A science-toy brand that sells online wants a solar-powered Mars rover kit with six wheels. Children of eight and up build it from a box, set it down in the sun and watch it drive off. It must run on sunlight alone.

Most returns of such kits come from a piece that snapped in the post or during the build, or from a finished toy that will not move. The child must be able to build it without tools, soldering or liquid glue. It has to cross the edges of books and toys on a hard floor. It should also stand on a sunny windowsill without driving away and still show movement. The rover needs a head and two arms that stay where a child sets them, and its panel must turn toward the sun. It mates with no other product.

The maker is a toy firm. In house or from regular suppliers it has presswork, plastics moulding and forming, printed and die-cut sheet, turned and wire parts, textiles, small motors and electronics.

| Need | Target or limit |
|---|---|
| Kits a year | 100,000 |
| Supply in full sun | 1.5 V, 0.12 W |
| Size, arms forward and panel level | 120 long, 90 wide, 90 high (mm) |
| Mass, built | 80 g at most |
| Speed on a level hard floor, full sun | 30 mm/s at least |
| Slope on a hard floor, full sun | 10° |
| Any one wheel on a 10 mm object | all six wheels stay in contact |
| Panel tilt from level | 35° forward and back |
| Hand pressing on the middle of the body | 50 N without breakage |
| Toy safety | EN 71-1 and ASTM F963, age 8 and up |

**Design reasoning**

**Turning 0.12 W into a push**

1. **The push needed.** At the 80 g limit the rover weighs 0.78 N. I allow 15% of that, 0.12 N, for soft treads rolling on a hard floor. A 10° slope adds 0.78 × sin 10° = 0.14 N. The wheels must therefore push with 0.26 N.

2. **Motor and reduction.** The panel gives 80 mA at 1.5 V. A brushed solar motor of 8 × 12 mm gives about 2.4 mN m per amp and idles on 10 mA, so at 60 mA it gives 0.12 mN m, at an estimated 4,000 rpm.
   - An 8-tooth pinion drives a 30-tooth crown gear, and two 8:29 stages follow: 49.3 to 1.
   - At 70% efficiency the axle gets 0.12 × 49.3 × 0.7 = 4.1 mN m at 81 rpm.
   - The wheel gears reduce by another 22/8. With 80% efficiency there and a 13 mm tyre radius, the push is 4.1 × 2.75 × 0.8 / 13 = 0.7 N at 40 mm/s.
   - With one 8:29 stage fewer, the rover would be faster but push with only 0.19 N at 60 mA, and the slope would bring the motor close to a stall.

3. **A folded gear train.** Four identical compound gears sit on 9.35 mm centres. The second runs free on the drive axle itself, so the train folds back and fits a gearbox 26 mm wide. With the bogies and 16.3 mm wheels outside it, the rover is 79 mm wide. The motor leans at 60° in a pod on the right, its axis crossing the axle to meet the crown gear.

**Six wheels on uneven ground**

4. **Bogies and dropping legs.** On a rigid chassis, one wheel on a 10 mm object lifts others off the floor. Here the middle and rear wheels of each side share a bogie that rocks ±30°, and each front wheel has a leg free to drop 35°. The body rests on two bogie pivots and at least one leg's upper stop, so it always settles, without springs. A 10 mm object tilts a bogie by asin(10/32.6) = 18°. Under a front wheel it makes the opposite leg drop 18.5°.

5. **Four driven wheels.** The bogies pivot on the axle's own line, so the gear centres (7.3 and 12.9 mm) do not change as they rock. Driving the front wheels too would need a gear train along each 32 mm leg, about a pivot 18.7 mm ahead of the axle. It would add grip, but gears and clutch already fill the axle inside the hull, the middle wheels cover the legs' pivots outside it, and the slope needs a push of only 0.26 N, a third of the rover's weight. A book's edge asks for more, as the weak spots show.

**Movement on the windowsill**

6. **One motor and a clutch.** Two motors at 60 mA each would ask 120 mA of an 80 mA panel. So one motor always turns a display, and a dog clutch cuts off the wheels. The clutch disc slides 2.4 mm on a hexagonal collar. A pointed pip on the selector's leaf throws it to either end, so it is unlikely to rest half engaged.

7. **The display.** The first gear also drives the third and fourth. These turn a sun gear at 40 rpm under a clear dome. Three planets carry an orange ring round at 7.5 rpm, and the ring's outer teeth turn a radar dish at 49 rpm.

**A body that a child can close**

8. **An upright centre seam.** The cross shafts lie at two heights, 8.4 mm apart, so a level seam could not pass through them all. With an upright seam the right half lies on its side, open upward, and the crown gear and the four compound gears drop in along their shafts. Four dowels and two latches close the halves, whose walls are mostly 1.2 mm.

9. **Forgiving joints.** Pressed holes are 0.08 mm larger than their pegs, with three small ribs that crush by 0.07 mm on the diameter. The ribs deform and spare the hub from splitting. Wheels, legs and bogies snap on split pegs. No steel shaft ends at an outer face.

10. **Joints set by hand.** These grip by 0.09 mm. Panel and tray, about 7 g at 21 mm, load their hinge with 1.4 mN m, and its slit pins should hold about 10. An arm of roughly 1.2 g at 30 mm asks 0.35 mN m of a shoulder estimated at 5.

11. **Wiring.** Two 0.7 mm leads run from the panel through notches in the tray, hang in a slack loop for the tilt, and jam in 0.55 mm slots in the motor pod. A pull stops there and not at the solder.

**Making 100,000 kits**

- **ABS, injection moulded:** hull, deck, dome, wheels, bogies, legs, arms, head, tray, display and the slower gears. Drafts are mostly 0.6 to 1°. Windows under the snap barbs let straight-pull tools form them; the selector's fork needs a slide. The dome is clear ABS, because polycarbonate would craze round its pressed pegs.
- **Acetal, injection moulded:** motor pinion, crown gear and the four compound gears, which include the fastest meshes.
- **Mild steel, cut and nickel plated:** round 2 mm shafts of 16, 23, 23 and 26 mm, and a hexagonal axle 1.8 mm across flats and 52 mm long. Steel keeps so thin an axle straight.
- **Foam, die-cut:** 30 self-adhesive tread pads and two panel strips.
- **Bought:** motor and 30 × 35 mm panel, supplied wired together so that the child solders nothing.

**Order of the build**

1. Press three round shafts into the right half. Add the axle and crown gear.
2. Pass the motor down through the tray's window, press on its pinion, lay it in its pod and push the leads into their slots.
3. Stack the compound gears, collar, clutch disc and selector.
4. Build the display on its deck and press the deck in. Add the tray and panel, then close with the left half.
5. Fit the idlers and their collars to the bogies. Snap on legs and bogies, then the padded wheels.
6. Squeeze both output pinions home together, one against the other, so that the axle loads nothing inside.
7. Add dome, dish, neck, head and arms.

A wheel comes off when the barbs that show inside it are pinched together. The gearbox is not meant for repeated opening, since crushed ribs lose grip.

**Check against the brief**

| Target | Verdict |
|---|---|
| 100,000 a year | moulded, cut and bought parts suit it; mould cavities to be worked out from cycle times |
| 1.5 V, 0.12 W | met: 1.5 V × 80 mA |
| 120 × 90 × 90 mm | met: 108 × 79 × 80, head at its highest |
| 80 g | met: 65 g by estimate |
| 30 mm/s | to be tested; 40 expected |
| 10° slope | to be tested; 0.7 N against 0.26 N, tyre grip decides |
| Six wheels in contact | met: 18° of 30° and 18.5° of 35° used |
| Crossing edges of books and toys | missed at 10 mm, see the weak spots |
| Panel tilt 35° | met with the arms forward: 42° one way, 46° the other |
| Arms and head stay put | to be tested |
| 50 N press | to be tested; the front legs decide |
| EN 71-1, ASTM F963 | to be tested |
| Windowsill | drive cut: the clutch slides 2.4 mm, its dogs overlap by 1.7; display behind glass to be tested |
| No tools, solder or liquid glue | none needed by design; a child's strength on the press fits to be tested |
| Nothing snaps in the post or the build | to be tested, by dropping packed kits and by trial builds |

**Weak spots still open**

- The front legs have little margin. A 50 N press puts 12 N on each front wheel, which bends and twists a slim leg and loads the wheel's split peg. Before release I must work out the stress in both; if it comes too near the strength of ABS, the 4 mm legs or their 5 mm pegs must be thickened, though that adds mass.
- The clutch gear's wheel meshes over only 0.9 of its 1.2 mm width, and less at the end of its play, because it has to stay clear of the motor's pinion. Its teeth have yet to be calculated at the narrowest overlap, also for a child pushing the rover with the clutch in; if they are too weak, the compound gears need a longer pinion.
- Contact on a 10 mm object does not mean that the rover can climb onto one. That depends on grip, and four driven wheels have too little: with a quarter of the weight on the front pair, pushing it over the edge takes 0.78 / 4 × √(13² − 3²) / 3 = 0.82 N, more than the rover weighs.
- Torque and speed rest on estimates for the motor in full sun, and leave out the display's drag. Push and speed must be measured with the display running; if either falls short, the display must be geared to turn more slowly. Haze or shade slows the rover or stops it.

The missed edge I do not accept. The model below still has free-running front wheels, and I will not release it until they are driven too, which takes a new layout of gearbox and legs and costs mass and friction, and the rover has climbed a 10 mm edge.

design.py (build123d, millimetres) builds the pieces and their assembly, and ends with product, the parts list, where each made piece names the folder of its shop programs. Its other words: bodies: what moves as one, the first standing still; joins: how the copies of a body hold; joints: a tree, each at 0 in the pose drawn; holds_by: the pair that keeps a setting, or hand, or load; stops: copies that meet at the end of a range; couples: gears, screws, belts and cables; followers: pushed along until they touch; rolls: how it runs on the floor; cables: drawn only; order: each copy with the way it comes from, and how far; show: about six seconds of the product at work; along: threaded on before the wire is fixed; planet: wheels on a carrier; pushed: stays until it is moved on; limbs: a latch, tab or flap that bends as part of its piece; yearly: how many are made in a year; spec: the ratings, loads, sizes and flows of such a product; drives: what moves each axis. Part 1 of 3:

FILE: design.py
"""Six-wheel solar Mars rover, a snap-together kit of mouldings."""

import functools
import math

from build123d import *


# Places on the hull are (rearward, up) from the hex axle; "out" is the distance from the centre seam.
WALL = 1.2
DRAFT = 1
FINE_DRAFT = 0.6
PLAY = 0.2  # on the diameter of a running peg
END_PLAY = 0.1
CRUSH, RIB_ROOM, RIB_D = 0.07, 0.08, 0.5  # press fits are free bores with ribs, which crush and spare the hub
GRIP = 0.09  # joints that are set by hand spring by this much; their core pins are set to it at the mould's trial
LEAD = 0.3
BARB = 0.35
BARB_WIDTH = 2.4
BARB_LENGTH = 1.6
SLIT = 1

# Gears: module, teeth, profile shift
FINE, COARSE = 0.5, 0.8
PRESSURE_ANGLE = 20
THINNING = 0.08  # each tooth, for backlash
PINION = (FINE, 8, 0.4)
WHEEL = (FINE, 29, -0.05)
CROWN_TEETH = 30
OUTPUT = (COARSE, 8, 0.1)
IDLER = (COARSE, 10, 0.1)
ROAD_GEAR = (COARSE, 22, 0)
DISPLAY_TEETH = 16
TRANSFER = (COARSE, 22, -0.2)
SUN = (COARSE, 9, 0.2)
PLANET = (COARSE, 15, -0.2)
ANNULUS = (COARSE, 39, -0.2)
CARRIER = (COARSE, 52, -0.25)
DISH_GEAR = (COARSE, 8, 0.25)

# Shafts and gearbox, y to the right of the seam
SHAFT_D, SHAFT_CHAMFER = 2, 0.2
SHORT_SHAFT, MEDIUM_SHAFT, LONG_SHAFT = 16, 23, 26
SHAFT_STOP_WIDTH, SHAFT_STOP_LENGTH, SHAFT_STOP_LAP = 1, 2, 0.7
HEX_AF, HEX_LENGTH, HEX_PLAY = 1.8, 52, 0.12
GEAR_BORE = 2.2
CENTRES = 9.35
THIRD_SHAFT_ANGLE = 64
WHEEL_WIDTH, GEAR_LENGTH = 1.2, 5.2
GEAR_BACKS = (8.3, 4, 6.4, 2.2)  # the fourth wheel passes 0.9 beyond the first pinion; their end play takes 0.3 of that
CROWN_BACK, CROWN_DISC, CROWN_LENGTH = 10.9, 0.9, 6.8  # its length keeps the clutch gear's wheel off the motor's pinion
DISPLAY_DISC, SPLINE_HUB_D, SPLINE_MOUTH_D = 0.9, 7.8, 5.6
DOG_D, DOG_THICK, DOG_PLATE_BACK = 16, 1.1, 0.5
DOG_RADII, DOGS, DOG_SPAN, DOG_POINT = (3.6, 5.4), 8, 20, 0.4
DOG_DISC_Y, DOG_HEIGHT, DOG_HUB_D, DOG_HUB_LENGTH = -3.3, 2, 6.6, 5
COLLAR_AF = 4
SELECTOR_TRAVEL, SELECTOR_WIDTH, SELECTOR_WEB, SELECTOR_LENGTH = 2.4, 6, 3, 8.4
FORK_RADII, FORK_PAD, FORK_RELIEF, FORK_FLARE, TINE = (5.9, 7.9), 1.8, 0.25, 4, 1.3
DETENT_OUT, DETENT_HEIGHT, DETENT_CREST, DETENT_RAMP = 6, 1.1, 0.1, 45
LEAF_THICK, LEAF_ROOT, KNOB_HEIGHT = 1.1, 5.2, 2

# Motor: "along" is measured on its axis from the hex axle
MOTOR_ANGLE, MOTOR_Y = 60, 7.2
MOTOR_D, MOTOR_LENGTH, MOTOR_FACE = 8, 12, 10
TAG, TAG_OUT, TAG_ROOM_D = (1, 0.3, 1.5), 3.1, 9
MOTOR_SHAFT_D, MOTOR_NOSE_D = 1, 3
PINION_ALONG, PINION_LENGTH = 5.6, 3
PINION_ROOM_D = 6  # the bulkhead's notch clears the pinion, however far it is pressed on
POD_D, POD_BAND_D, POD_BAND, POD_END = 10.6, 11.6, 21.8, 25.4
LEAD_D, LEAD_SLOT, LEAD_PITCH = 0.7, (0.55, 1), 7.8

# Hull
RIM_CENTRE, RIM_TILT = (-24.2, 27.2), 20
RIM_LENGTH, RIM_WIDTH = 59.4, 50.8
# Oval sections: height over the rim, front, rear, half width
BOWL = [(1, -29.8, 29.8, 25.5), (-3.5, -29.2, 29, 24.9), (-8.3, -26.6, 26.4, 22.2), (-9.9, -24.4, 25, 20.1)]
FUNNEL = [(-11.5, -21.3, 21.5, 17.3), (-13.5, -18.9, 18, 15), (-18.3, -16.4, 12, 12.4), (-25, -13.4, 6, 10.6)]
GEARBOX = [(-16, -9.8), (10.7, -9.8), (16, 5.3), (0, 14.5), (-16, 14.5)]
GEARBOX_OUT, GEARBOX_CHAMFER, GEARBOX_RADIUS = 13, 1.6, 2
BARREL_D, BARREL_OUT = 21.6, 14
RECESS_D, RECESS_OUT = 13.3, 11.7
SHOULDER, SHOULDER_ROOT_D, SHOULDER_D, SHOULDER_OUT = (-7.5, 19.3), 17.4, 14.4, 25.3
SHOULDER_PEG_D, SHOULDER_SLIT, SHOULDER_BARB, SHOULDER_BORE_LENGTH, SHOULDER_LAND = 4.7, 1.6, 0.3, 3.7, 1.8
TRAY_HINGE, KNUCKLE_D, KNUCKLE_OUT, TRAY_PIN_D, TRAY_PIN_OUT = (2.7, 33.4), 5.8, (3.2, 13), 3.4, 6
TURRET_D, TURRET_BOTTOM = 11.8, 21
BLISTER_D, BLISTER_BOTTOM = 22.2, 12.1
BAY_D, BAY_ARC, BAY_HEIGHTS = 46.4, (-15, 40), (20, 27)  # arc: middle and span
LUG_ALONG, LUG_OUT = 20.2, 22
LUGS = {"left": [(-LUG_ALONG, LUG_OUT)], "right": [(-LUG_ALONG, LUG_OUT), (LUG_ALONG, LUG_OUT)]}  # along the rim, out
INNER_LUG = (8, 20.8)
LUG_D, LUG_PEG_D, LUG_PEG_HEIGHT = 4.6, 2, 3.2
DOWELS = [(-42.6, 12), (-31.5, 8.5), (-1.9, 16.6), (12.8, 4.1)]
DOWEL_BOSS_D, DOWEL_D, DOWEL_LENGTH = 3.8, 2, 2.4
LATCH_X, LATCH_WIDTH, LATCH_RAIL, LATCH_ROOT = -5.3, 6.7, 1.3, 3
FLOOR_LATCH, POD_LATCH = (6.8, 0.5), (5.2, 0.3)  # reach, hook
GUIDE_GAP, GUIDE_WIDTH, GUIDE_HEIGHT, GUIDE_OUT = 6.6, 3, 1.2, 6
PORT, PORT_RIM, PORT_RIM_HEIGHT = (5.2, 1.4), 0.9, 0.5
POST_D = 4.6

# Bogies, legs and wheels
PIVOT_D, PIVOT_BORE, PIVOT_CATCH = 6.2, 4, 20.4
BOGIE_OUT, BOGIE_THICK, BOGIE_TUBE_D, BOGIE_COUNTERBORE = 18.3, 4.6, 9.4, 7.5
BOGIE_OUTLINE = [(11.2, 3.7), (17.6, -5.6), (11.6, -9), (8, -3.4)]
BOGIE_EYE_D, BOGIE_SWING, BOGIE_TAB, BOGIE_STOP = 11, 30, (3, 6.2), (3.4, 2)
STUB, STUB_D, STUB_BORE = (16.3, -9.2), 5, 2.6
IDLER_X, IDLER_STEM_D, IDLER_COLLAR_D, IDLER_COLLAR_LENGTH, IDLER_COLLAR_BORE = 7.3, 2, 4, 2.7, 1.8
GEAR_OUT, GEAR_WIDTH = 23.1, 3
OUTPUT_CAP_D = 10.4
LEG_OUT, LEG_THICK, LEG_WIDTH, LEG_RING_D, LEG_PEG_D, LEG_CATCH = 11.8, 4, 4.7, 13, 4.8, 15.3
LEG_PEG_BORE = 2.7
LEG_POCKETS = (0.6, 0.8)  # depth in the inner and the outer face
LEG_ANGLE, LEG_SWING, LEG_REACH, LEG_CRANK, LEG_WINDOWS, LEG_SLIT_ANGLE = 29, 35, 30.8, 45, 2, 45
CUP_D, CUP_MOUTH_D, CUP_NOSE_D, CUP_OUT = 16, 8.8, 4.2, (16.4, 25.3)
WHEEL_LENGTH, WHEEL_D, WHEEL_MOUTH_D, WHEEL_FLANGE = 16.3, 25, 20.4, 1.2
WHEEL_HUB_D, WHEEL_HUB_LENGTH, FRONT_WHEEL_START = 7.5, 7.5, 2.4
DRUM_D, DRUM_TAPER = 23, 4
PAD_THICK, PAD_WIDTH, PADS, PAD_RIB, PAD_NOTCH = 1.5, 11.2, 5, 1.2, (1.8, 3)

# Deck and planetary display: heights over the hex axle
SUN_X = -22.3
DECK_SIZE, DECK_X = (47, 41), -24.6
DECK_TOP, DECK_CREASE, DECK_SLOPE = 22.6, -12.6, 10
DECK_PEGS = {"left": [(-35.6, 15.6)], "right": [(-35.6, 15.6), (-13, 18)]}  # place, out
DECK_PEG_D, DECK_PEG_LENGTH = 2.4, 2.8
TUB_D, TUB_FLOOR, TUB_TOP = 38, 21.4, 24.4
WELL_D, WELL_FLOOR, SUN_BEARING = 13, 18.5, 16.8
TRANSFER_BOTTOM, TRANSFER_WIDTH, TRANSFER_HUB, TRANSFER_RIM_D, TRANSFER_POST_D = 13.9, 6, 16.5, 13, 2.6
CARRIER_BORE, CARRIER_TEETH_HEIGHT, CARRIER_HEIGHT = 35.6, 2.9, 3.8
PLANETS, PLANET_WIDTH, PLANET_PIN_D, PLUG_HEAD = 3, 2.6, 4, (5.2, 1.2)
SPINNER_D, SPINNER_BOTTOM, SPINNER_THICK = 27.2, 29.5, 1.5
CAP_D, CAP_LENGTH, CAP_BORE = 4, 2.6, 1.7
DISH_ANGLE_FROM_SUN = -45
DISH_SEAT, DISH_SOCKET_TOP, DISH_PEG_D, DISH_PEG_LENGTH, DISH_FLAT = 23.3, 34, 2.6, 2.8, 50
DISH_FLANGE, DISH_FLANGE_D, DISH_STEM_D = 41, 10, 5
DISH_WIDTH, DISH_RADIUS, DISH_ARC, DISH_CENTRE = 13.4, 7, (-72, 18), (6.3, 10)

# Dome, neck and head
DOME_HEIGHT, DOME_BEAD = 15, 0.8
DOME_MERIDIANS, DOME_RINGS, DOME_LINE = 12, (11, 20.6), (0.7, 0.15)
DOME_TURRET_D, DOME_TURRET_TOP = 12.8, 38
SOCKET_D, SOCKET_HEIGHT = 4.2, 4.5
NECK_SEAT, NECK_SEAT_TILT, NECK_D, NECK_PIVOT = (-9.2, 13.6), 12, 9.8, (1.1, 4.8)
NECK_BARREL_D, NECK_WIDTH, NECK_WALL, NECK_CATCH = 4.4, 11, 1.4, 4.4
PRONG, PRONG_GAP, PRONG_BARB, PRONG_NOSE = (1.05, 4), 1.8, 0.3, 0.9
HEAD_WIDTH, HEAD_BOTTOM, HEAD_TOP, HEAD_FACE, HEAD_BACK, VISOR = 19.3, 3.3, 13.3, 6.5, -6.5, 10
HEAD_BEVEL, HEAD_SLOTS, HEAD_SLOT, EAR_THICK, EAR_PIN_D, EAR_PIN_LENGTH = 2, 6, 1.9, 1.1, 2, 0.7
EYE, EYE_D, EYE_PEG_D, EYE_LENGTH = (4.5, 8), 6.8, 4.4, 2.6

# Arms
ARM_OUT, ARM_D, ARM_OFFSET, ARM_ROD = 28.5, 5, 3.4, (8.8, 29.5)
ARM_HUB_D, ARM_HUB_FACE_D, ARM_HUB_RECESS_D, ARM_HUB_HEIGHT, ARM_SLIT_ANGLE = 13.6, 10.4, 7.8, 3.3, 0
ARM_PIN_D, ARM_PIN_LENGTH, ARM_CAP = 2.6, 5, (4.2, 1.2)
CLIP_THICK, CLIP_THROAT, CLIP_BACK, CLIP_WINDOW, CLIP_RAIL = 4.8, 2.3, 2.6, 1.3, 3.6
LINK_BLOCK, LINK_THROAT, LINK_SLIT, LINK_WINDOW = 4.1, 2.2, 1.2, (1.9, 3, 1.5)
FOREARM_BLOCK, FOREARM_ROD, WRIST, CLAW, CLAW_D, CLAW_THICK = 4.8, (5.8, 18.7), 20.6, 23.8, 7.4, 4.6

# Tray, from its hinge
TRAY_FRONT, TRAY_LENGTH, TRAY_WIDTH, TRAY_TOP, TRAY_FLOOR, TRAY_BOTTOM = 3.9, 35.5, 39, 4.7, 2.2, -0.9
TRAY_SKIRT = [(3.9, 0), (4, -1.8), (6.2, -5), (9, -4.8), (10.4, 0)]
TRAY_PLATE = [(6.2, 0), (10.3, -5.8), (30, -4.5), (32.2, 0), (31, 3.2), (6.3, 2.7)]
TRAY_BLOCK, TRAY_WINDOW, SOLDER_PAD = 4, 12, (3, 3)
PANEL, STRIP, STRIP_Y = (30, 35, 2.6), (22, 6, 1), 13.8

HEAD_PITCH, DISH_HEADING, CARRIER_TURN = 22, 155, 240
ARM_POSE = {"left": (31, 89, 28), "right": (8, -35, 2)}  # shoulder up, elbow roll, elbow bend
WHEEL_TURN = {"left": (122, 120, 144), "right": (58, 60, 36)}


def sin(angle):
    return math.sin(math.radians(angle))


def cos(angle):
    return math.cos(math.radians(angle))


def tan(angle):
    return math.tan(math.radians(angle))


def polar(radius, angle, at=(0, 0)):
    return (at[0] + radius * cos(angle), at[1] + radius * sin(angle))


def bearing(a, b):
    return math.degrees(math.atan2(b[1] - a[1], b[0] - a[0]))


def pitch_radius(gear):
    return gear[0] * gear[1] / 2


def mesh(phase, gear, mate, direction):
    """The turn of the mate that lies in that direction, so that its teeth fall into the gear's gaps."""
    return direction + 180 + (180 + (direction - phase) * gear[1]) / mate[1]


TYRE_RADIUS = DRUM_D / 2 + PAD_THICK
AXLE_HEIGHT = TYRE_RADIUS - STUB[1]
FIRST_SHAFT, LEG_PIVOT = (-CENTRES, 0), (-2 * CENTRES, 0)
THIRD_SHAFT = polar(CENTRES, THIRD_SHAFT_ANGLE, LEG_PIVOT)
PINION_WIDTH = GEAR_LENGTH - WHEEL_WIDTH
GEAR_PLACES = (FIRST_SHAFT, (0, 0), LEG_PIVOT, THIRD_SHAFT)
SHAFT_PLACES = (FIRST_SHAFT, LEG_PIVOT, THIRD_SHAFT)
SUN_AXIS = (SUN_X, 0)
TRANSFER_AXIS = (THIRD_SHAFT[0], -math.sqrt((pitch_radius(SUN) + pitch_radius(TRANSFER)) ** 2 - (THIRD_SHAFT[0] - SUN_X) ** 2))
DISH_AXIS = polar(pitch_radius(CARRIER) + pitch_radius(DISH_GEAR), DISH_ANGLE_FROM_SUN, SUN_AXIS)
DISPLAY_BACK = GEAR_BACKS[3] - WHEEL_WIDTH - (TRANSFER_AXIS[1] + pitch_radius(TRANSFER) + COARSE + DISPLAY_DISC)
TRANSFER_WINDOW_D = 2 * pitch_radius(TRANSFER) + 2
PLANET_ORBIT = pitch_radius(SUN) + pitch_radius(PLANET)
CARRIER_BOTTOM = TUB_TOP + END_PLAY
PLANET_BOTTOM = TUB_FLOOR + 2 * END_PLAY
SUN_CAP_TOP, TRANSFER_CAP_TOP = SUN_BEARING - 2 * END_PLAY, TRANSFER_HUB - END_PLAY
SUN_SHAFT_BOTTOM = SUN_CAP_TOP - CAP_BORE
COLLAR_START = GEAR_LENGTH - GEAR_BACKS[1] + END_PLAY
COLLAR_LENGTH = CROWN_BACK - COLLAR_START
MOTOR_BACK = MOTOR_FACE + MOTOR_LENGTH
KNEE = (STUB[1] / tan(LEG_ANGLE), STUB[1])
WHEEL_CATCH = GEAR_OUT + WHEEL_HUB_LENGTH + 2 * END_PLAY
PAD_START = WHEEL_LENGTH - WHEEL_FLANGE - PAD_WIDTH
PAD_ANGLE = 360 / PADS - 2 * math.degrees((PAD_RIB + LEAD) / DRUM_D)
ELBOW = ARM_ROD[1] + ARM_PIN_LENGTH / 2
LINK_REACH = LINK_BLOCK + ARM_PIN_LENGTH / 2
PANEL_X = TRAY_FRONT + WALL + PANEL[0] / 2 + LEAD
REAR_WALL_ANGLE = bearing(*GEARBOX[1:3]) - 90
REAR_WALL = GEARBOX[1][0] * cos(REAR_WALL_ANGLE) + GEARBOX[1][1] * sin(REAR_WALL_ANGLE)
REAR_SECTION = Plane.XZ.rotated((0, 0, REAR_WALL_ANGLE))
ROOF = GEARBOX[3][1] * sin(MOTOR_ANGLE)
POD_NOTCH = POD_BAND_D / 2 + END_PLAY
FLOOR, GEARBOX_INSIDE = GEARBOX[0][1], GEARBOX_OUT - WALL
HULL_RIM = Plane((*RIM_CENTRE, 0), x_dir=(cos(RIM_TILT), sin(RIM_TILT), 0), z_dir=(-sin(RIM_TILT), cos(RIM_TILT), 0))
ACROSS_RIM = Plane(HULL_RIM.origin, HULL_RIM.y_dir, HULL_RIM.x_dir)
LEG_STUB = Plane((-LEG_REACH, STUB[1], 0), x_dir=(cos(LEG_SLIT_ANGLE), sin(LEG_SLIT_ANGLE), 0), z_dir=(0, 0, 1))
ARM_PEG = Plane((0, 0, 0), x_dir=(cos(ARM_SLIT_ANGLE), sin(ARM_SLIT_ANGLE), 0), z_dir=(0, 0, -1))
ARM_CATCH = ARM_OUT - SHOULDER_OUT + SHOULDER_BORE_LENGTH + END_PLAY
LEG_GROOVE = GEAR_BACKS[0] + LEAD + WALL
SHAFT_STOP_OUT = LONG_SHAFT / 2 + 2 * END_PLAY
PIP = -DETENT_OUT - SELECTOR_TRAVEL / 2
UPRIGHT = Plane((0, 0, 0), x_dir=(1, 0, 0), z_dir=(0, 1, 0))  # the hull's plan, seen from a half that lies on its seam


# Sketches


def outline(points, radius=0):
    points = [Vector(*p) for p in points]
    if sum(a.cross(b).Z for a, b in zip(points, points[1:] + points[:1])) < 0:
        points.reverse()
    face = Face(Wire.make_polygon(points))
    return face.fillet_2d(radius, face.vertices()) if radius else face


def rectangle(x0, x1, y0, y1, radius=0):
    return outline([(x0, y0), (x1, y0), (x1, y1), (x0, y1)], radius)


def centred(width, height, radius=0):
    return rectangle(-width / 2, width / 2, -height / 2, height / 2, radius)


def disc(diameter, at=(0, 0)):
    return Face(Wire.make_circle(diameter / 2, Plane((*at, 0))))


def hexagon(across_flats):
    return outline([polar(across_flats / 2 / cos(30), 60 * k) for k in range(6)])


def curved(*steps):
    """A closed outline: a point is reached by a line, a pair of points by an arc through the first."""
    here, edges = steps[0], []
    for step in (*steps[1:], steps[0]):
        if isinstance(step[0], tuple):
            edges.append(Edge.make_three_point_arc(here, *step))
            here = step[1]
        elif math.dist(here, step) > 1e-6:
            edges.append(Edge.make_line(here, step))
            here = step
    face = Face(Wire(edges))
    return face if face.normal_at().Z > 0 else -face


def ball_end(radius, base, top):
    """The arc of a profile that closes a round end with part of a sphere."""
    rise = top - base
    sphere = (radius ** 2 + rise ** 2) / 2 / rise
    return ((radius / 2, top - sphere + math.copysign(math.sqrt(sphere ** 2 - radius ** 2 / 4), rise)), (0, top))


def sector(inner, outer, middle, span, at=(0, 0)):
    a, b = middle - span / 2, middle + span / 2
    return curved(polar(outer, a, at), (polar(outer, middle, at), polar(outer, b, at)), polar(inner, b, at),
                  (polar(inner, middle, at), polar(inner, a, at)))


def ribbed_bore(peg, sides=12):
    """A many-sided hole that clears a round or hexagonal peg, with three crush ribs that grip it."""
    corners = [polar((peg + RIB_ROOM) / 2 / cos(180 / sides), 30 + 360 * (k + 0.5) / sides) for k in range(sides)]
    ribs = [disc(RIB_D, polar((peg + RIB_D - CRUSH) / 2, turn)) for turn in (30, 150, 270)]
    return (outline(corners) - ribs).face()


def teeth(gear, thinning=THINNING, shrink=0, addendum=1, dedendum=1.25):
    """Involute teeth, the first along X; shrink moves the whole outline inward."""
    module, count, shift = gear
    pitch = pitch_radius(gear)
    base = pitch * cos(PRESSURE_ANGLE)
    tip, root = pitch + module * (addendum + shift) - shrink, pitch - module * (dedendum - shift) - shrink
    thickness = module * (math.pi / 2 + 2 * shift * tan(PRESSURE_ANGLE)) - thinning - 2 * shrink

    def involute(radius):
        angle = math.acos(min(base / radius, 1))
        return math.tan(angle) - angle

    def half(radius):
        return math.degrees(thickness / 2 / pitch + involute(pitch) - involute(radius))

    while math.radians(half(tip)) * tip < 0.15 * module:
        tip -= 0.01
    foot = base if base > root + 0.15 else root
    middle, steps = (foot + tip) / 2, []
    for k in range(count):
        turn = 360 * k / count
        steps += [polar(root, turn - half(foot)), polar(foot, turn - half(foot)),
                  (polar(middle, turn - half(middle)), polar(tip, turn - half(tip))),
                  polar(tip, turn + half(tip)), (polar(middle, turn + half(middle)), polar(foot, turn + half(foot))),
                  polar(root, turn + half(foot))]
    return curved(*steps)


# Features


def pad(sketch, start, end, draft=0, on=Plane.XY, mode=Mode.ADD):
    """Extrudes a sketch from start to end, narrowing by the draft."""
    way = 1 if end > start else -1
    face = on.offset(start).location * (sketch if way > 0 else -sketch)
    return extrude(face, abs(end - start), dir=on.z_dir * way, taper=draft, mode=mode)


def turned(profile, at=(0, 0), on=Plane.XY, mode=Mode.ADD):
    """Revolves a profile of (radius, height) about the plane's normal."""
    place = on.location * Pos(*at)
    face = profile if isinstance(profile, Face) else outline(profile)
    return revolve(place * Rot(90, 0, 0) * face, Axis(place.position, on.z_dir), mode=mode)


def post(diameter, start, end, at=(0, 0), draft=FINE_DRAFT, chamfer=0, on=Plane.XY, mode=Mode.ADD):
    """A round post that narrows from start to end."""
    tip, back = diameter / 2 - abs(end - start) * tan(draft), math.copysign(chamfer, end - start)
    nose = [(tip, end - back), (tip - chamfer, end)] if chamfer else [(tip, end)]
    return turned([(0, start), (diameter / 2, start), *nose, (0, end)], at, on, mode)


def hole(diameter, start, end, at=(0, 0), draft=0, lead=LEAD, on=Plane.XY, mode=Mode.SUBTRACT):
    """A hole with a lead-in at its start."""
    radius = diameter / 2
    mouth = [(radius + lead, start), (radius, start + math.copysign(lead, end - start))] if lead else [(radius, start)]
    return turned([(0, start), *mouth, (radius - abs(end - start) * tan(draft), end), (0, end)], at, on, mode)


def press_hole(peg, start, end, at=(0, 0), turn=0):
    """A ribbed hole with a lead-in at its start."""
    pad(Pos(*at) * Rot(0, 0, turn) * ribbed_bore(peg), start, end, mode=Mode.SUBTRACT)
    hole(peg - PLAY, start, start + math.copysign(LEAD + 0.1, end - start), at)


def barb_windows(diameter, catch, back, on=Plane.XY, mode=Mode.SUBTRACT):
    """The two windows under a split peg's barbs, which widen toward the back."""

    def section(height):
        grow = (catch - height) * tan(FINE_DRAFT)
        near, far, half = diameter / 2 - 0.15 - grow, diameter / 2 + BARB + 0.4 + grow, BARB_WIDTH / 2 + 0.1 + grow
        corner = math.sqrt(near ** 2 - half ** 2)
        return Pos(0, 0, height) * curved((far, -half), (far, half), (corner, half), ((near, 0), (corner, -half)))

    return [loft([on.location * Rot(0, 0, turn) * section(height) for height in (back, catch)], ruled=True, mode=mode) for turn in (0, 180)]


def split_peg(diameter, root, catch, bore, split, back, on=Plane.XY, draft=FINE_DRAFT, slit=SLIT + PLAY, height=BARB):
    """A slit peg with two barbs, pointing along the plane's normal."""
    radius, tip = diameter / 2, catch + BARB_LENGTH
    post(diameter, root, tip, draft=draft, chamfer=LEAD, on=on)
    for turn in (-1, 1):  # a barb has the peg's own curve, so that its corners pass the hole with its middle
        barb = turned([(0, catch), (radius, catch), (radius, catch + 0.4), (radius - height - 0.4, tip), (0, tip)], (turn * height, 0), on,
                      Mode.PRIVATE)
        add(barb & pad(rectangle(0, turn * diameter, -BARB_WIDTH / 2, BARB_WIDTH / 2), catch - 1, tip + 1, on=on, mode=Mode.PRIVATE))
    hole(bore, tip, split, draft=FINE_DRAFT, lead=0, on=on)
    loft([on.offset(z).location * centred(slit + 2 * (z - split) * tan(FINE_DRAFT), diameter + 1) for z in (split, tip)], ruled=True,
         mode=Mode.SUBTRACT)
    barb_windows(diameter, catch, back, on)


def crown_teeth(module, count, root, face, width):
    """Teeth on the face of a disc; face is the radii that they span, width their thickness at root and tip."""
    sections = [Pos(0, 0, root + module * height) * rectangle(face[0] + inset, face[1] - inset / 2, -thick / 2, thick / 2)
                for height, thick, inset in ((0, width[0], 0), (2.1, width[1], 0.2 * module))]
    tooth = loft(sections, ruled=True, mode=Mode.PRIVATE)
    with PolarLocations(0, count):
        add(tooth)


def dogs(first, root, tip):
    """Pointed, so that they find the gaps between their mates."""
    shoulder = tip - math.copysign(DOG_POINT, tip - root)
    grow = abs(shoulder - root) * tan(FINE_DRAFT)
    sections = ((root, grow, DOG_SPAN + math.degrees(2 * grow / DOG_RADII[0])), (shoulder, 0, DOG_SPAN), (tip, -0.2, DOG_SPAN / 3))
    for k in range(DOGS):
        loft([Pos(0, 0, z) * sector(DOG_RADII[0] - more, DOG_RADII[1] + more, first + 360 * k / DOGS, span) for z, more, span in sections],
             ruled=True)


def spline():
    """Slides over the pinion of a compound gear; what holds the gear endwise holds the hub too."""
    pad(teeth(PINION, shrink=0.01), 1, PINION_WIDTH, mode=Mode.SUBTRACT)
    hole(SPLINE_MOUTH_D, 0, 1, lead=0)


def detent(foot, tip, middle):
    """The section of the selector's pip, or of the ridge that it clicks over."""
    crest = DETENT_CREST / 2
    base = crest + abs(tip - foot) / tan(DETENT_RAMP)
    return outline([(foot, middle - base), (tip, middle - crest), (tip, middle + crest), (foot, middle + base)])


def tall_teeth(gear, start, end, at=(0, 0), thinning=THINNING / 2, mode=Mode.ADD, **form):
    """Teeth that narrow from start to end by the draft."""
    shrink = abs(end - start) * tan(FINE_DRAFT)
    loft([Pos(*at, start) * teeth(gear, thinning, **form), Pos(*at, end) * teeth(gear, thinning, shrink, **form)], ruled=True, mode=mode)


def slab(profile, plan):
    """A plate with this side view and plan, drafted above and below z = 0."""
    blank = pad(plan, 0, 10, FINE_DRAFT, mode=Mode.PRIVATE) + pad(plan, 0, -10, FINE_DRAFT, mode=Mode.PRIVATE)
    add(blank & pad(profile, -30, 30, on=Plane.XZ, mode=Mode.PRIVATE))


# Hull: each half lies on its seam, X rearward, Y up and Z out


def bowl_section(height, front, rear, half_width):
    plane = Plane(HULL_RIM.from_local_coords(((front + rear) / 2, 0, height)), HULL_RIM.x_dir, HULL_RIM.z_dir)
    arc = Edge.make_ellipse((rear - front) / 2, half_width, plane, 170, 370)
    return Face(Wire([arc, Edge.make_line(arc @ 1, arc @ 0)]))


def bowl_rows(wall):
    rows, moved = BOWL + FUNNEL, []
    for k, (height, front, rear, half_width) in enumerate(rows):
        above, below = rows[max(k - 1, 0)], rows[min(k + 1, len(rows) - 1)]
        lean = math.degrees(math.atan2(above[3] - below[3], above[0] - below[0]))
        inset = wall * cos(lean)
        moved.append((height + wall * (sin(lean) if k else 1), front + inset, rear - inset, half_width - inset))
    return moved


def over_rim(mode=Mode.SUBTRACT):
    """The rim falls by the draft both ways from the line of the dome's pegs."""
    fall = tan(FINE_DRAFT)
    section = outline([(10, -(10 + LUG_OUT) * fall), (-LUG_OUT, 0), (-LUG_OUT - 10, -10 * fall), (-LUG_OUT - 10, 20), (10, 20)])
    return pad(section, -RIM_LENGTH, RIM_LENGTH, on=ACROSS_RIM, mode=mode)


def motor_plane(side):
    return Plane((0, 0, MOTOR_Y if side == "right" else -MOTOR_Y), x_dir=(0, 0, 1), z_dir=(cos(MOTOR_ANGLE), sin(MOTOR_ANGLE), 0))


def motor_zone(half_width, start):
    return Rot(0, 0, MOTOR_ANGLE) * rectangle(start, POD_END + 2, -half_width, half_width)


def pod_notch(mode=Mode.SUBTRACT):
    return pad(motor_zone(POD_NOTCH + END_PLAY / 2, ROOF - WALL - 0.5), 0, MOTOR_Y, FINE_DRAFT, mode=mode)


def selector_slot(mode=Mode.SUBTRACT):
    """Flared at the seam, to find the selector's web."""
    half, end = SELECTOR_WEB / 2 + PLAY, SELECTOR_LENGTH + SELECTOR_TRAVEL
    levels = ((-1, half + 0.6), (0, half + 0.6), (1, half), (end, half - end * tan(FINE_DRAFT)))
    return loft([Rot(0, 0, REAR_WALL_ANGLE) * Pos(0, 0, z) * rectangle(REAR_WALL - 2 * WALL, REAR_WALL + WALL, -y, y) for z, y in levels],
                ruled=True, mode=mode)


def selector_way():
    """A lug and a corner piece flank the selector's leaf; between them a track leads up to the ridge that its pip clicks over."""
    half, wall = SELECTOR_WEB / 2, Rot(0, 0, REAR_WALL_ANGLE)
    pad(outline([(REAR_WALL - LEAD, 0), (REAR_WALL, 0), (REAR_WALL + DETENT_OUT * tan(FINE_DRAFT), DETENT_OUT),
                 (REAR_WALL - LEAD, DETENT_OUT)]), -half, half, on=REAR_SECTION)
    pad(detent(REAR_WALL - LEAD, REAR_WALL + DETENT_HEIGHT, DETENT_OUT), -half, half, on=REAR_SECTION)
    pad(wall * rectangle(REAR_WALL - 0.5, REAR_WALL + GUIDE_HEIGHT, GUIDE_GAP / 2, GUIDE_GAP / 2 + GUIDE_WIDTH), 0, GUIDE_OUT, FINE_DRAFT)
    radius, span = GEARBOX_RADIUS + GEARBOX_CHAMFER, 90 + REAR_WALL_ANGLE
    centre = (GEARBOX[1][0] - radius * tan(span / 2), FLOOR + radius)
    pad(sector(radius - 0.5, radius + GUIDE_HEIGHT, span / 2 - 93, span, centre), 0, GUIDE_OUT, FINE_DRAFT)


def port():
    """The window under the right bogie's pivot, and the arch round it."""
    half, sill = PORT[0] / 2, FLOOR + GEARBOX_CHAMFER
    inner, outer, top = half + 0.5, half + 0.5 + PORT_RIM, sill + PORT[1] + 0.5
    arch = rectangle(-outer, outer, FLOOR - 2, top + PORT_RIM, 2) - rectangle(-inner, inner, FLOOR - 3, top, 2 - PORT_RIM)
    pad((arch & rectangle(-outer, outer, sill - 0.4, 0)).face(), GEARBOX_OUT - 0.8, GEARBOX_OUT + PORT_RIM_HEIGHT)
    pad(rectangle(-half, half, sill, sill + PORT[1], 0.5), GEARBOX_INSIDE - 1, GEARBOX_OUT, mode=Mode.SUBTRACT)


def deck_level(x):
    """The height of the middle of the deck's plate."""
    return DECK_TOP - WALL / 2 - max(DECK_CREASE - x, 0) * tan(DECK_SLOPE)


def upright_lobe(axis, diameter):
    """A round end about an upright axis, with flanks that run to the seam."""
    radius, (x, y) = diameter / 2, axis
    spread = (2 - y) * tan(DRAFT)
    return curved((x - radius - spread, 2), (x - radius, y), ((x, y - radius), (x + radius, y)), (x + radius + spread, 2))


def tray_notch(mode=Mode.SUBTRACT):
    (x, y), radius = TRAY_HINGE, TRAY_BLOCK + PLAY
    return pad(curved((x - radius, y + 6), (x - radius, y), ((x, y - radius), (x + radius, y)), (x + radius, y + 6)), 0, KNUCKLE_OUT[0],
               DRAFT, mode=mode)


def latches(side):
    """The seats and sizes of the latches under the floor and on the pod's end; a seat's -Y points off the hull."""
    pod = Rot(0, 0, MOTOR_ANGLE + 90) * Pos(0, -POD_END, motor_plane(side).origin.Z)
    return [(Plane(Pos(LATCH_X, FLOOR)), *FLOOR_LATCH), (Plane(pod), *POD_LATCH)]


def latch_window(seat, reach, mode=Mode.SUBTRACT):
    half = LATCH_WIDTH / 2 - LATCH_RAIL
    return pad(rectangle(-half, half, -4, 1), -reach, LATCH_ROOT, -FINE_DRAFT, seat, mode)


def latch_loop(seat, reach):
    """Springs over the hook on the other half."""
    half, under = LATCH_WIDTH / 2, -END_PLAY
    with BuildPart() as loop:
        pad(rectangle(-half, half, under - WALL, under), 0, -reach - 1.5, FINE_DRAFT, seat)
        pad(rectangle(-half, half, under - WALL, LEAD), 0, LATCH_ROOT, FINE_DRAFT, seat)
        latch_window(seat, reach)
    return loop.part


def hull_body(side, wall):
    """The outside of a half, or with a wall the room in it."""
    with BuildPart() as body:
        sections = [bowl_section(*row) for row in bowl_rows(wall)]
        loft(sections[:len(BOWL)], ruled=True)
        loft(sections[len(BOWL) - 1:])
        seam = -1 - wall
        face = RECESS_OUT - wall if wall else BARREL_OUT
        post(BARREL_D - 2 * wall, seam, face, LEG_PIVOT, DRAFT, 0.5)
        root, tip = SHOULDER_ROOT_D / 2 - wall, SHOULDER_D / 2 - wall
        turned([(0, seam), (root, seam), (root - 0.3, GEARBOX_OUT + 2), (tip + 0.2, SHOULDER_OUT - wall - 0.3), (tip, SHOULDER_OUT - wall),
                (0, SHOULDER_OUT - wall)], SHOULDER)
        corners = outline(GEARBOX, GEARBOX_RADIUS + GEARBOX_CHAMFER).outer_wire()
        bend = GEARBOX_OUT - GEARBOX_CHAMFER - wall * tan(22.5)
        levels = [(seam, wall + seam * tan(DRAFT)), (bend, wall + bend * tan(DRAFT)),
                  (GEARBOX_OUT - wall, wall + bend * tan(DRAFT) + GEARBOX_OUT - wall - bend)]
        loft([Pos(0, 0, out) * Face(corners.offset_2d(-inset)) for out, inset in levels], ruled=True)
        if side == "left":
            pad(upright_lobe(DISH_AXIS, TURRET_D - 2 * wall), TURRET_BOTTOM + wall - 3, 45, on=UPRIGHT)
            tilted = Plane((0, BLISTER_BOTTOM + wall, 0), x_dir=(1, 0, 0), z_dir=(0, cos(DRAFT), -sin(DRAFT)))
            pad(upright_lobe(TRANSFER_AXIS, BLISTER_D - 2 * wall), 0, 10 - 2 * wall, on=tilted)
        else:  # under the tray, a bay continues the turret's flank and takes the wall round the carrier's teeth
            pad(sector(TUB_D / 2, BAY_D / 2 - wall, *BAY_ARC, SUN_AXIS), *BAY_HEIGHTS, on=UPRIGHT)
    return body.part


def hull_room(side):
    """The inside of a half, less the bosses that stand in it."""
    with BuildPart() as room:
        add(hull_body(side, WALL))
        for place in DOWELS:
            post(DOWEL_BOSS_D, -3, SHOULDER_OUT, place, -DRAFT, mode=Mode.SUBTRACT)
        for x, out in DECK_PEGS[side]:
            radius, face = DECK_PEG_D / 2 + 1, out + END_PLAY if side == "left" else out
            foot = 6 if x < SUN_X else radius  # the front boss reaches down to the bowl
            boss = curved((radius, -foot), (radius, 0), ((0, radius), (-radius, 0)), (-radius, -foot))
            pad(Pos(x, deck_level(x)) * boss, face, SHOULDER_OUT, -FINE_DRAFT, mode=Mode.SUBTRACT)
        post(RECESS_D + 2 * WALL, RECESS_OUT - WALL, SHOULDER_OUT, LEG_PIVOT, -FINE_DRAFT, mode=Mode.SUBTRACT)
        post(KNUCKLE_D - 0.2, KNUCKLE_OUT[0], SHOULDER_OUT, TRAY_HINGE, -FINE_DRAFT, mode=Mode.SUBTRACT)
        post(SHOULDER_PEG_D + 2 * WALL, SHOULDER_OUT - SHOULDER_BORE_LENGTH, SHOULDER_OUT, SHOULDER, -2 * DRAFT, mode=Mode.SUBTRACT)
        if side == "left":  # a relief where the blister's floor meets the gearbox, and a ledge for the dome's inner socket
            radius = GEARBOX_RADIUS + GEARBOX_CHAMFER
            post(4, 0, GEARBOX_INSIDE - WALL / 2, (GEARBOX[4][0] + radius, GEARBOX[4][1] - GEARBOX_CHAMFER))
            ledge = Plane(HULL_RIM.location * Pos(INNER_LUG[0], -INNER_LUG[1], -WALL) * Rot(DRAFT, 0, 0))
            pad(curved((-2.4, -5), (-2.2, 0), ((0, 2.2), (2.2, 0)), (2.4, -5)), 0, 4, on=ledge, mode=Mode.SUBTRACT)
    return room.part


def dome_lug(along, out):
    radius, root = LUG_D / 2, 12 - out
    plan = curved((along - radius - 0.8, root), (along - radius, -out), ((along, -out - radius), (along + radius, -out)),
                  (along + radius + 0.8, root))
    wedge = outline([(root + 0.5, 0.5), (-out - LUG_D, 0.5), (-out - LUG_D, -1.4), (root + 0.5, -7.6)])
    add(pad(plan, -8, 1, on=HULL_RIM, mode=Mode.PRIVATE) & pad(wedge, along - LUG_D, along + LUG_D, on=ACROSS_RIM, mode=Mode.PRIVATE))


def leg_recess():
    """The two faces of its notch are the front leg's stops."""
    hole(RECESS_D, BARREL_OUT + 3, RECESS_OUT, LEG_PIVOT, DRAFT, 0)
    up, down, half = 180 + LEG_ANGLE, 180 + LEG_ANGLE + LEG_SWING, LEG_WIDTH / 2
    top, bottom = polar(half, up - 90), polar(half, down + 90)
    notch = outline([top, polar(BARREL_D, up, top), polar(BARREL_D, down, bottom), bottom])
    pad(Pos(*LEG_PIVOT) * notch, RECESS_OUT, BARREL_OUT + 1, -FINE_DRAFT, mode=Mode.SUBTRACT)
    post(LEG_PEG_D + 5.6, RECESS_OUT - WALL, LEG_GROOVE - WALL, LEG_PIVOT)
    hole(LEG_PEG_D + 3.2, RECESS_OUT, LEG_GROOVE, LEG_PIVOT, DRAFT, 0)


def shaft_posts(side):
    """They end at their gears, and are cut away where a wheel passes."""
    if side == "left":
        ends = [2 * END_PLAY - GEAR_BACKS[k] + GEAR_LENGTH for k in (0, 2, 3)]
        round_to, facings = (7.4, 3, ends[2]), ((225, 130), (244, 160), None)
    else:
        ends = [GEAR_BACKS[k] + END_PLAY for k in (0, 2, 3)]
        round_to, facings = (CROWN_BACK + 0.2, LEG_GROOVE - WALL - 0.1, LEG_GROOVE - WALL), ((180, 220), (180, 200), (95, 130))
    for place, full, end, facing in zip(SHAFT_PLACES, round_to, ends, facings):
        post(POST_D + 0.2, LEG_GROOVE if place == LEG_PIVOT else GEARBOX_INSIDE + LEAD, full, place)
        if side == "left":  # lead-ins for the shaft, as the half comes on
            hole(SHAFT_D, full, full + 0.6, place, lead=0.6)
        if facing:
            pad(sector(SHAFT_D / 2 - 0.2, POST_D / 2, *facing, place), full + 0.7 * (side == "left"), end, FINE_DRAFT)
            if side == "left":
                hole(SHAFT_D, end, end + 0.6, place, lead=0.6)
    post(POST_D, GEARBOX_INSIDE, CROWN_BACK + END_PLAY)


def stop_groove(mode=Mode.SUBTRACT):
    """Runs along the unloaded side of the long shaft's socket, and lets the mould form the face of the stop."""
    half = (SHAFT_STOP_WIDTH + END_PLAY) / 2
    return pad(Pos(*LEG_PIVOT) * rectangle(0, LEG_PEG_BORE / 2, -half, half), SHAFT_STOP_OUT, 0, -FINE_DRAFT, mode=mode)


def shaft_stop():
    """A rib in the bore of the leg's peg: the long shaft is pressed home against it, and is shut in between the halves."""
    rib = rectangle(SHAFT_D / 2 - SHAFT_STOP_LAP, LEG_PEG_BORE / 2 + LEAD, -SHAFT_STOP_WIDTH / 2, SHAFT_STOP_WIDTH / 2)
    pad(Pos(*LEG_PIVOT) * rib, SHAFT_STOP_OUT, SHAFT_STOP_OUT + SHAFT_STOP_LENGTH, FINE_DRAFT)
    stop_groove()


def pivots(side):
    """Split pegs for the leg and the bogie, the shafts' sockets behind them, and the bogie's stops."""
    split_peg(LEG_PEG_D, LEG_GROOVE, LEG_CATCH, LEG_PEG_BORE, LEG_GROOVE, LEG_WINDOWS, Plane((*LEG_PIVOT, 0)))
    split_peg(PIVOT_D, GEARBOX_OUT, PIVOT_CATCH, PIVOT_BORE, GEARBOX_OUT + 0.5, GEARBOX_INSIDE - 1)
    hole(GEAR_BORE, CROWN_BACK + END_PLAY, GEARBOX_OUT + 1)
    for place in SHAFT_PLACES:
        depth = LEG_GROOVE if place == LEG_PIVOT else MEDIUM_SHAFT / 2 + END_PLAY
        if side == "left":
            hole(SHAFT_D + 2 * PLAY, -4, depth, place, FINE_DRAFT, 0)
        else:
            press_hole(SHAFT_D, 0, depth, place, 30 if place == LEG_PIVOT else 0)  # the ribs flank the stop's groove
    shaft_stop()
    for turn in (-1, 1):
        stop = rectangle(turn * BOGIE_TAB[0] / 2, turn * (BOGIE_TAB[0] / 2 + BOGIE_STOP[0]), -BOGIE_TAB[1], -BOGIE_TUBE_D / 2 - LEAD)
        pad(Rot(0, 0, turn * BOGIE_SWING) * stop, GEARBOX_OUT, GEARBOX_OUT + BOGIE_STOP[1], FINE_DRAFT)


def lead_slots(mode=Mode.SUBTRACT):
    """Narrower than the leads, and in the right half alone: they take a pull off the motor's tags."""
    half, depth = LEAD_SLOT[0] / 2, LEAD_SLOT[1]
    slot = outline([(0, -half - 0.2), (0.2, -half), (depth, -half), (depth, half), (0.2, half), (0, half + 0.2)])
    return [pad(Pos(0, turn * LEAD_PITCH / 2) * slot, POD_END - WALL - 0.5, POD_END + 0.5, on=motor_plane("right"), mode=mode)
            for turn in (-1, 1)]


def motor_pod(side):
    """Split on the motor's axis: the left half reaches over the seam to close it."""
    motor, along = motor_plane(side), Rot(0, 0, MOTOR_ANGLE)
    radius, band, back, end = POD_D / 2, POD_BAND_D / 2, MOTOR_BACK + END_PLAY, POD_END - WALL
    foot, bulkhead = ROOF - WALL / 2, MOTOR_FACE - WALL - END_PLAY
    seat, notch, room = (MOTOR_D - GRIP) / 2, PINION_ROOM_D / 2, TAG_ROOM_D / 2
    profile = [(0, foot), (radius, foot), (radius, POD_BAND), (band, POD_BAND + 0.5), (band, POD_END - 0.7), (band - 0.6, POD_END - 0.1),
               (0, POD_END)]
    add(turned(profile, on=motor, mode=Mode.PRIVATE) & pad(centred(80, 80), motor.origin.Z, SHOULDER_OUT, mode=Mode.PRIVATE))
    if side == "left":
        ends = ((0, 0, POD_NOTCH), (-MOTOR_Y, MOTOR_Y * tan(DRAFT), POD_NOTCH - MOTOR_Y * tan(FINE_DRAFT)))
        loft([along * Pos(lean, 0, z) * rectangle(ROOF - WALL, ROOF, -half, half) for z, lean, half in ends], ruled=True)
        front = [(seat, bulkhead - 1)]
    else:
        pod_notch()
        pad(along * rectangle(bulkhead, foot + 0.1, -radius - 0.1, radius + 0.1), GEARBOX_INSIDE + LEAD, MOTOR_Y, FINE_DRAFT)
        for turn in (-1, 1):  # vents
            pad(along * rectangle(ROOF + 1, POD_BAND - 0.6, turn * 1.9, turn * 3.1), MOTOR_Y, GEARBOX_OUT, -FINE_DRAFT, mode=Mode.SUBTRACT)
        lead_slots()
        front = [(notch, bulkhead - 1), (notch, MOTOR_FACE - 0.1), (seat, MOTOR_FACE)]
    turned([(0, bulkhead - 1), *front, (seat, back - 0.2), (room, back + 0.2), (room, end - 0.1), (1, end), (0, end)], on=motor,
           mode=Mode.SUBTRACT)
    rib = along * rectangle(back - 0.05, end + LEAD, -WALL / 2, WALL / 2)  # stops the can, and keeps the room for its tags
    pad(rib, motor.origin.Z + room + LEAD, motor.origin.Z + seat - WALL, DRAFT)


def closure(side):
    """Dowels and two latches hold the halves together."""
    if side == "left":
        for place in DOWELS:
            press_hole(DOWEL_D, 0, DOWEL_LENGTH + 0.2, place)
            hole(DOWEL_D - PLAY, DOWEL_LENGTH + 0.2, 2 * DOWEL_LENGTH, place, DRAFT, 0)
        for seat, reach, _ in latches(side):
            add(latch_loop(seat, reach))
    else:
        for place in DOWELS:
            post(DOWEL_D, 0, -DOWEL_LENGTH, place, 0, LEAD)
        for seat, reach, height in latches(side):
            half, crest, catch = LATCH_WIDTH / 2 - LATCH_RAIL - PLAY, -END_PLAY - height, reach - 0.15
            hook = outline([(WALL / 2, 0.4), (0, 0.4), (crest, reach - 0.7), (crest, catch), (WALL / 2, catch)])
            pad(hook, -half, half, on=Plane(seat.origin, seat.y_dir, seat.x_dir))


def hull_half(side):
    left = side == "left"
    with BuildPart() as hull:
        add(hull_body(side, 0))
        for lug in LUGS[side]:
            dome_lug(*lug)
        post(KNUCKLE_D, *KNUCKLE_OUT, TRAY_HINGE)
        add(hull_room(side), mode=Mode.SUBTRACT)
        over_rim()
        pad(centred(150, 150), 0, -10, mode=Mode.SUBTRACT)
        for along, out in LUGS[side] + [INNER_LUG] * left:
            post(LUG_PEG_D, -LEAD, LUG_PEG_HEIGHT, (along, -out), 0, LEAD, HULL_RIM)
        tray_notch()
        hole(TRAY_PIN_D - GRIP, KNUCKLE_OUT[0], TRAY_PIN_OUT + END_PLAY, TRAY_HINGE)
        hole(TRAY_PIN_D + 0.6, SHOULDER_OUT, TRAY_PIN_OUT + END_PLAY, TRAY_HINGE, FINE_DRAFT, 0)
        inner_end = SHOULDER_OUT - SHOULDER_BORE_LENGTH  # only the land at this end squeezes the peg, far from its root
        hole(SHOULDER_PEG_D + PLAY, SHOULDER_OUT, inner_end + SHOULDER_LAND + 0.1, SHOULDER, DRAFT)
        hole(SHOULDER_PEG_D - GRIP, inner_end + SHOULDER_LAND + 0.1, inner_end, SHOULDER, lead=0.1)
        leg_recess()
        shaft_posts(side)
        pivots(side)
        motor_pod(side)
        closure(side)
        for x, out in DECK_PEGS[side]:  # the deck is pressed into the right half, and stands there until the left one is on
            if left:
                hole(DECK_PEG_D + PLAY, out + END_PLAY, out + DECK_PEG_LENGTH + LEAD, (x, deck_level(x)), DRAFT)
            else:
                press_hole(DECK_PEG_D, out, out + DECK_PEG_LENGTH + LEAD, (x, deck_level(x)))
        if left:
            selector_slot()
        else:
            selector_way()
            port()
    return hull.part


@functools.cache
def make_hull_left():
    return hull_half("left")


@functools.cache
def make_hull_right():
    return mirror(hull_half("right"), Plane.XY)


# Gearbox


def make_motor_can():
    """Brushed can motor; its front face lies on z = 0 and its shaft points down."""
    with BuildPart() as can:
        radius = MOTOR_D / 2
        turned([(0, -0.8), (MOTOR_NOSE_D / 2, -0.8), (MOTOR_NOSE_D / 2, 0), (radius - LEAD, 0), (radius, LEAD), (radius, MOTOR_LENGTH),
                (0, MOTOR_LENGTH)])
        hole(MOTOR_SHAFT_D + 0.04, -0.8, MOTOR_LENGTH - 2, lead=0)
        for turn in (-1, 1):  # solder tags
            pad(Pos(0, turn * TAG_OUT) * centred(*TAG[:2]), MOTOR_LENGTH, MOTOR_LENGTH + TAG[2])
    return can.part


def make_motor_shaft():
    with BuildPart() as shaft:
        post(MOTOR_SHAFT_D, MOTOR_LENGTH - 2.05, PINION_ALONG - MOTOR_FACE, draft=0, chamfer=0.1)
    return shaft.part


def make_motor_pinion():
    with BuildPart() as pinion:
        pad(teeth(PINION), 0, PINION_LENGTH)
        press_hole(MOTOR_SHAFT_D, PINION_LENGTH, 0)
    return pinion.part


def make_crown_gear():
    with BuildPart() as gear:
        radius = FINE * CROWN_TEETH / 2
        post(2 * radius + 1.2, 0, CROWN_DISC, draft=0)
        crown_teeth(FINE, CROWN_TEETH, CROWN_DISC - 0.1, (radius - 0.7, radius + 0.5), (1.0, 0.25))
        pad(teeth(PINION), CROWN_DISC, CROWN_LENGTH)
        hole(GEAR_BORE, 0, CROWN_LENGTH)
    return gear.part


def make_compound_gear():
    with BuildPart() as gear:
        pad(teeth(WHEEL), 0, WHEEL_WIDTH)
        pad(teeth(PINION), WHEEL_WIDTH, GEAR_LENGTH)
        hole(GEAR_BORE, 0, GEAR_LENGTH)
    return gear.part


def make_display_crown():
    with BuildPart() as crown:
        radius = COARSE * DISPLAY_TEETH / 2
        back = DISPLAY_BACK
        post(SPLINE_HUB_D, back, PINION_WIDTH)
        post(SPLINE_HUB_D, back, 0, draft=0)
        post(2 * radius + 1.6, back, back + DISPLAY_DISC, draft=0)
        crown_teeth(COARSE, DISPLAY_TEETH, back + DISPLAY_DISC, (radius - 0.5, radius + 0.7), (1.4, 0.35))
        spline()
    return crown.part


def make_dog_plate():
    with BuildPart() as plate:
        tips = GEAR_BACKS[1] - WHEEL_WIDTH - DOG_DISC_Y - LEAD
        post(SPLINE_HUB_D, DOG_PLATE_BACK, PINION_WIDTH)
        post(SPLINE_HUB_D, DOG_PLATE_BACK, 0, draft=0)
        post(DOG_D, DOG_PLATE_BACK, DOG_PLATE_BACK + DOG_THICK, draft=0)
        dogs(180 / DOGS, DOG_PLATE_BACK + DOG_THICK, tips)
        spline()
    return plate.part

def make_dog_disc():
    """Slides on the axle's collar."""
    with BuildPart() as dog_disc:
        post(DOG_D, 0, DOG_THICK, draft=0)
        post(DOG_HUB_D, DOG_THICK, DOG_HUB_LENGTH, chamfer=0.2)
        dogs(0, 0, -DOG_HEIGHT)
        pad(hexagon(COLLAR_AF + PLAY), DOG_HUB_LENGTH, 0, -FINE_DRAFT, mode=Mode.SUBTRACT)
        hole(COLLAR_AF, 0, 0.6, lead=0.6)
    return dog_disc.part


def make_axle_collar():
    """Loose on the axle, from the clutch gear to the left wall: its length sets the end play of that gear and of the crown gear."""
    with BuildPart() as collar:
        for end in (-COLLAR_LENGTH / 2, COLLAR_LENGTH / 2):
            pad(hexagon(COLLAR_AF), 0, end, FINE_DRAFT)
            pad(hexagon(HEX_AF + HEX_PLAY), 0, end, mode=Mode.SUBTRACT)
            hole(HEX_AF, end, end - math.copysign(0.4, end), lead=0.35)
    return collar.part


def fork_mouth(reach):
    """The side view of the room between the fork's arms, which pass round the dogs."""
    radius = FORK_RADII[0]
    lip = radius + reach * tan(FORK_FLARE)
    return curved((-reach, lip), (0, radius), ((radius, 0), (0, -radius)), (-reach, -lip))


def make_selector():
    """Rides in the rear wall; X points out of the hull and Y along the travel. The pip on its leaf throws it to either end."""
    with BuildPart() as selector:
        half, web, start, end = SELECTOR_WIDTH / 2, SELECTOR_WEB / 2, PIP - SELECTOR_TRAVEL / 2 - LEAD, SELECTOR_LENGTH + 1
        inner, leaf = REAR_WALL - WALL - 3 * END_PLAY, REAR_WALL + DETENT_HEIGHT + END_PLAY
        back, face, knob = inner - WALL, leaf + LEAF_THICK, leaf + LEAF_THICK + KNOB_HEIGHT
        pad(outline([(back, start), (inner - LEAD, start), (inner + END_PLAY, start + 0.6), (inner + END_PLAY, start + SELECTOR_TRAVEL),
                     (inner, start + SELECTOR_TRAVEL + LEAD), (inner, SELECTOR_LENGTH - 0.6), (inner - LEAD, SELECTOR_LENGTH),
                     (back, SELECTOR_LENGTH)]), -half, half)  # its raised end bears against the pip's push
        pad(rectangle(back, REAR_WALL - 0.4, 0, SELECTOR_LENGTH), -web, web)
        pad(rectangle(inner, REAR_WALL, LEAF_ROOT, SELECTOR_LENGTH), -web, web)
        pad(outline([(REAR_WALL, LEAF_ROOT), (REAR_WALL, end - 0.8), (REAR_WALL + 0.5, end), (face, end), (face, LEAF_ROOT)]), -half, half)
        pad(rectangle(leaf, face, start, LEAF_ROOT), -half, half)
        pad(detent(leaf, REAR_WALL + END_PLAY, PIP), -web, web)
        pad(outline([(face, LEAF_ROOT + 0.6), (knob, LEAF_ROOT + 1.3), (knob, end - 1.3), (face, end - 0.6)]), -web, web)

        # The fork straddles the dog disc, and pushes it by pads on its diameter, so that it cannot cock
        outer, middle, gap = FORK_RADII[1], -DOG_DISC_Y + DOG_THICK / 2, DOG_THICK / 2 + END_PLAY / 2
        arms = curved((-FORK_PAD, -outer + 0.2), (0, -outer), (polar(outer, -70), polar(outer, -50)), (back + LEAD, -half + LEAD),
                      (back + LEAD, half - LEAD), polar(outer, 50), (polar(outer, 70), (0, outer)), (-FORK_PAD, outer - 0.2))
        for turn in (-1, 1):
            relieved = gap + FORK_RELIEF
            tine = [(-FORK_PAD - 0.5, gap + 0.5), (0.6 - FORK_PAD, gap), (FORK_PAD - 0.6, gap), (FORK_PAD, relieved), (inner, relieved),
                    (inner, relieved + TINE), (-FORK_PAD - 0.5, relieved + TINE)]
            slab((arms - fork_mouth(2 * FORK_PAD)).face(), outline([(x, middle + turn * y) for x, y in tine]))
        pad(rectangle(DOG_D / 2 + 0.5, inner - LEAD, middle - gap - TINE / 2, middle + gap + TINE / 2), -WALL / 2, WALL / 2)
    return selector.part


def round_shaft(length):
    with BuildPart() as shaft:
        Cylinder(SHAFT_D / 2, length)
        chamfer(shaft.edges().filter_by(GeomType.CIRCLE), SHAFT_CHAMFER)
    return shaft.part


def make_short_shaft():
    return round_shaft(SHORT_SHAFT)


def make_medium_shaft():
    return round_shaft(MEDIUM_SHAFT)


def make_long_shaft():
    return round_shaft(LONG_SHAFT)


def make_hex_axle():
    with BuildPart() as axle:
        pad(hexagon(HEX_AF), -HEX_LENGTH / 2, HEX_LENGTH / 2)
    return axle.part


# Running gear: Z points out


def make_output_pinion():
    """Pressed on until the axle bottoms in it: the axle's length sets the bogies' end play."""
    with BuildPart() as pinion:
        radius, top = OUTPUT_CAP_D / 2, GEAR_WIDTH + END_PLAY
        tall_teeth(OUTPUT, top, END_PLAY)
        post(PIVOT_BORE - PLAY - 0.1, END_PLAY, -2.8, chamfer=LEAD)
        turned(curved((0, top), (radius, top), (radius, top + 0.7), ((3.6, top + 1.6), (1.9, top + 2.1)), (0, top + 2.1)))
        for turn in (-1, 1):  # grip ribs
            for y in (-1.3, 1.3):
                rib = outline([(turn * 2.4, top), (turn * (radius - 0.3), top), (turn * (radius - 0.3), top + 1.7),
                               (turn * 2.4, top + 2.3)])
                pad(rib, y - 0.45, y + 0.45, on=Plane.XZ)
        floor = HEX_LENGTH / 2 - GEAR_OUT + END_PLAY
        hole(3, top + 2.1, floor + 1, lead=LEAD)
        pad(ribbed_bore(HEX_AF, 6), -2.8, floor, mode=Mode.SUBTRACT)
        hole(HEX_AF - PLAY, -2.8, -2.35, lead=0.4)
    return pinion.part


def make_idler():
    with BuildPart() as idler:
        pad(teeth(IDLER), 0, GEAR_WIDTH - 0.2)
        post(IDLER_STEM_D, 0, BOGIE_OUT - GEAR_OUT - END_PLAY - IDLER_COLLAR_BORE, draft=0, chamfer=LEAD)
        hole(2.6, GEAR_WIDTH - 0.2, 1.4)
    return idler.part


def make_idler_collar():
    """The idler's stem bottoms in it, and leaves the bogie free between them."""
    with BuildPart() as collar:
        post(IDLER_COLLAR_D, IDLER_COLLAR_LENGTH, 0, draft=0, chamfer=LEAD)
        press_hole(IDLER_STEM_D, IDLER_COLLAR_LENGTH, IDLER_COLLAR_LENGTH - IDLER_COLLAR_BORE)
    return collar.part


def make_bogie():
    with BuildPart() as bogie:
        tube = GEARBOX_OUT + 2 * END_PLAY - BOGIE_OUT
        pad(outline(BOGIE_OUTLINE + [(-x, y) for x, y in BOGIE_OUTLINE[::-1]]), 0, BOGIE_THICK, DRAFT)
        post(BOGIE_TUBE_D, 0, BOGIE_THICK, draft=DRAFT)
        post(BOGIE_TUBE_D, 0, tube, draft=DRAFT)
        pad(rectangle(-BOGIE_TAB[0] / 2, BOGIE_TAB[0] / 2, -BOGIE_TAB[1], -PIVOT_D / 2), 0, tube + PORT_RIM_HEIGHT, FINE_DRAFT)
        for turn in (-1, 1):
            stub = (turn * STUB[0], STUB[1])
            post(BOGIE_EYE_D, 0, BOGIE_THICK, stub, DRAFT)
            hole(BOGIE_EYE_D - 2 * WALL, 0, BOGIE_THICK - 1.5, stub, DRAFT, 0)
            coring = [(turn * x, y) for x, y in ((10, 2.4), (10.6, 2.4), (14.4, -3.2), (11.2, -5.2), (9.4, -2.4), (10, -1))]
            pad(outline(coring), 0, BOGIE_THICK - WALL, DRAFT, mode=Mode.SUBTRACT)
            hole(IDLER_STEM_D + PLAY + 0.05, BOGIE_THICK, 0, (turn * IDLER_X, 0), FINE_DRAFT)
            split_peg(STUB_D, BOGIE_THICK, WHEEL_CATCH - BOGIE_OUT, STUB_BORE, BOGIE_THICK + 1, BOGIE_THICK - 2, Plane((*stub, 0)))
        hole(PIVOT_D + PLAY, tube, BOGIE_THICK, draft=FINE_DRAFT)
        hole(BOGIE_COUNTERBORE, BOGIE_THICK, PIVOT_CATCH - END_PLAY - BOGIE_OUT, draft=DRAFT, lead=0)
    return bogie.part
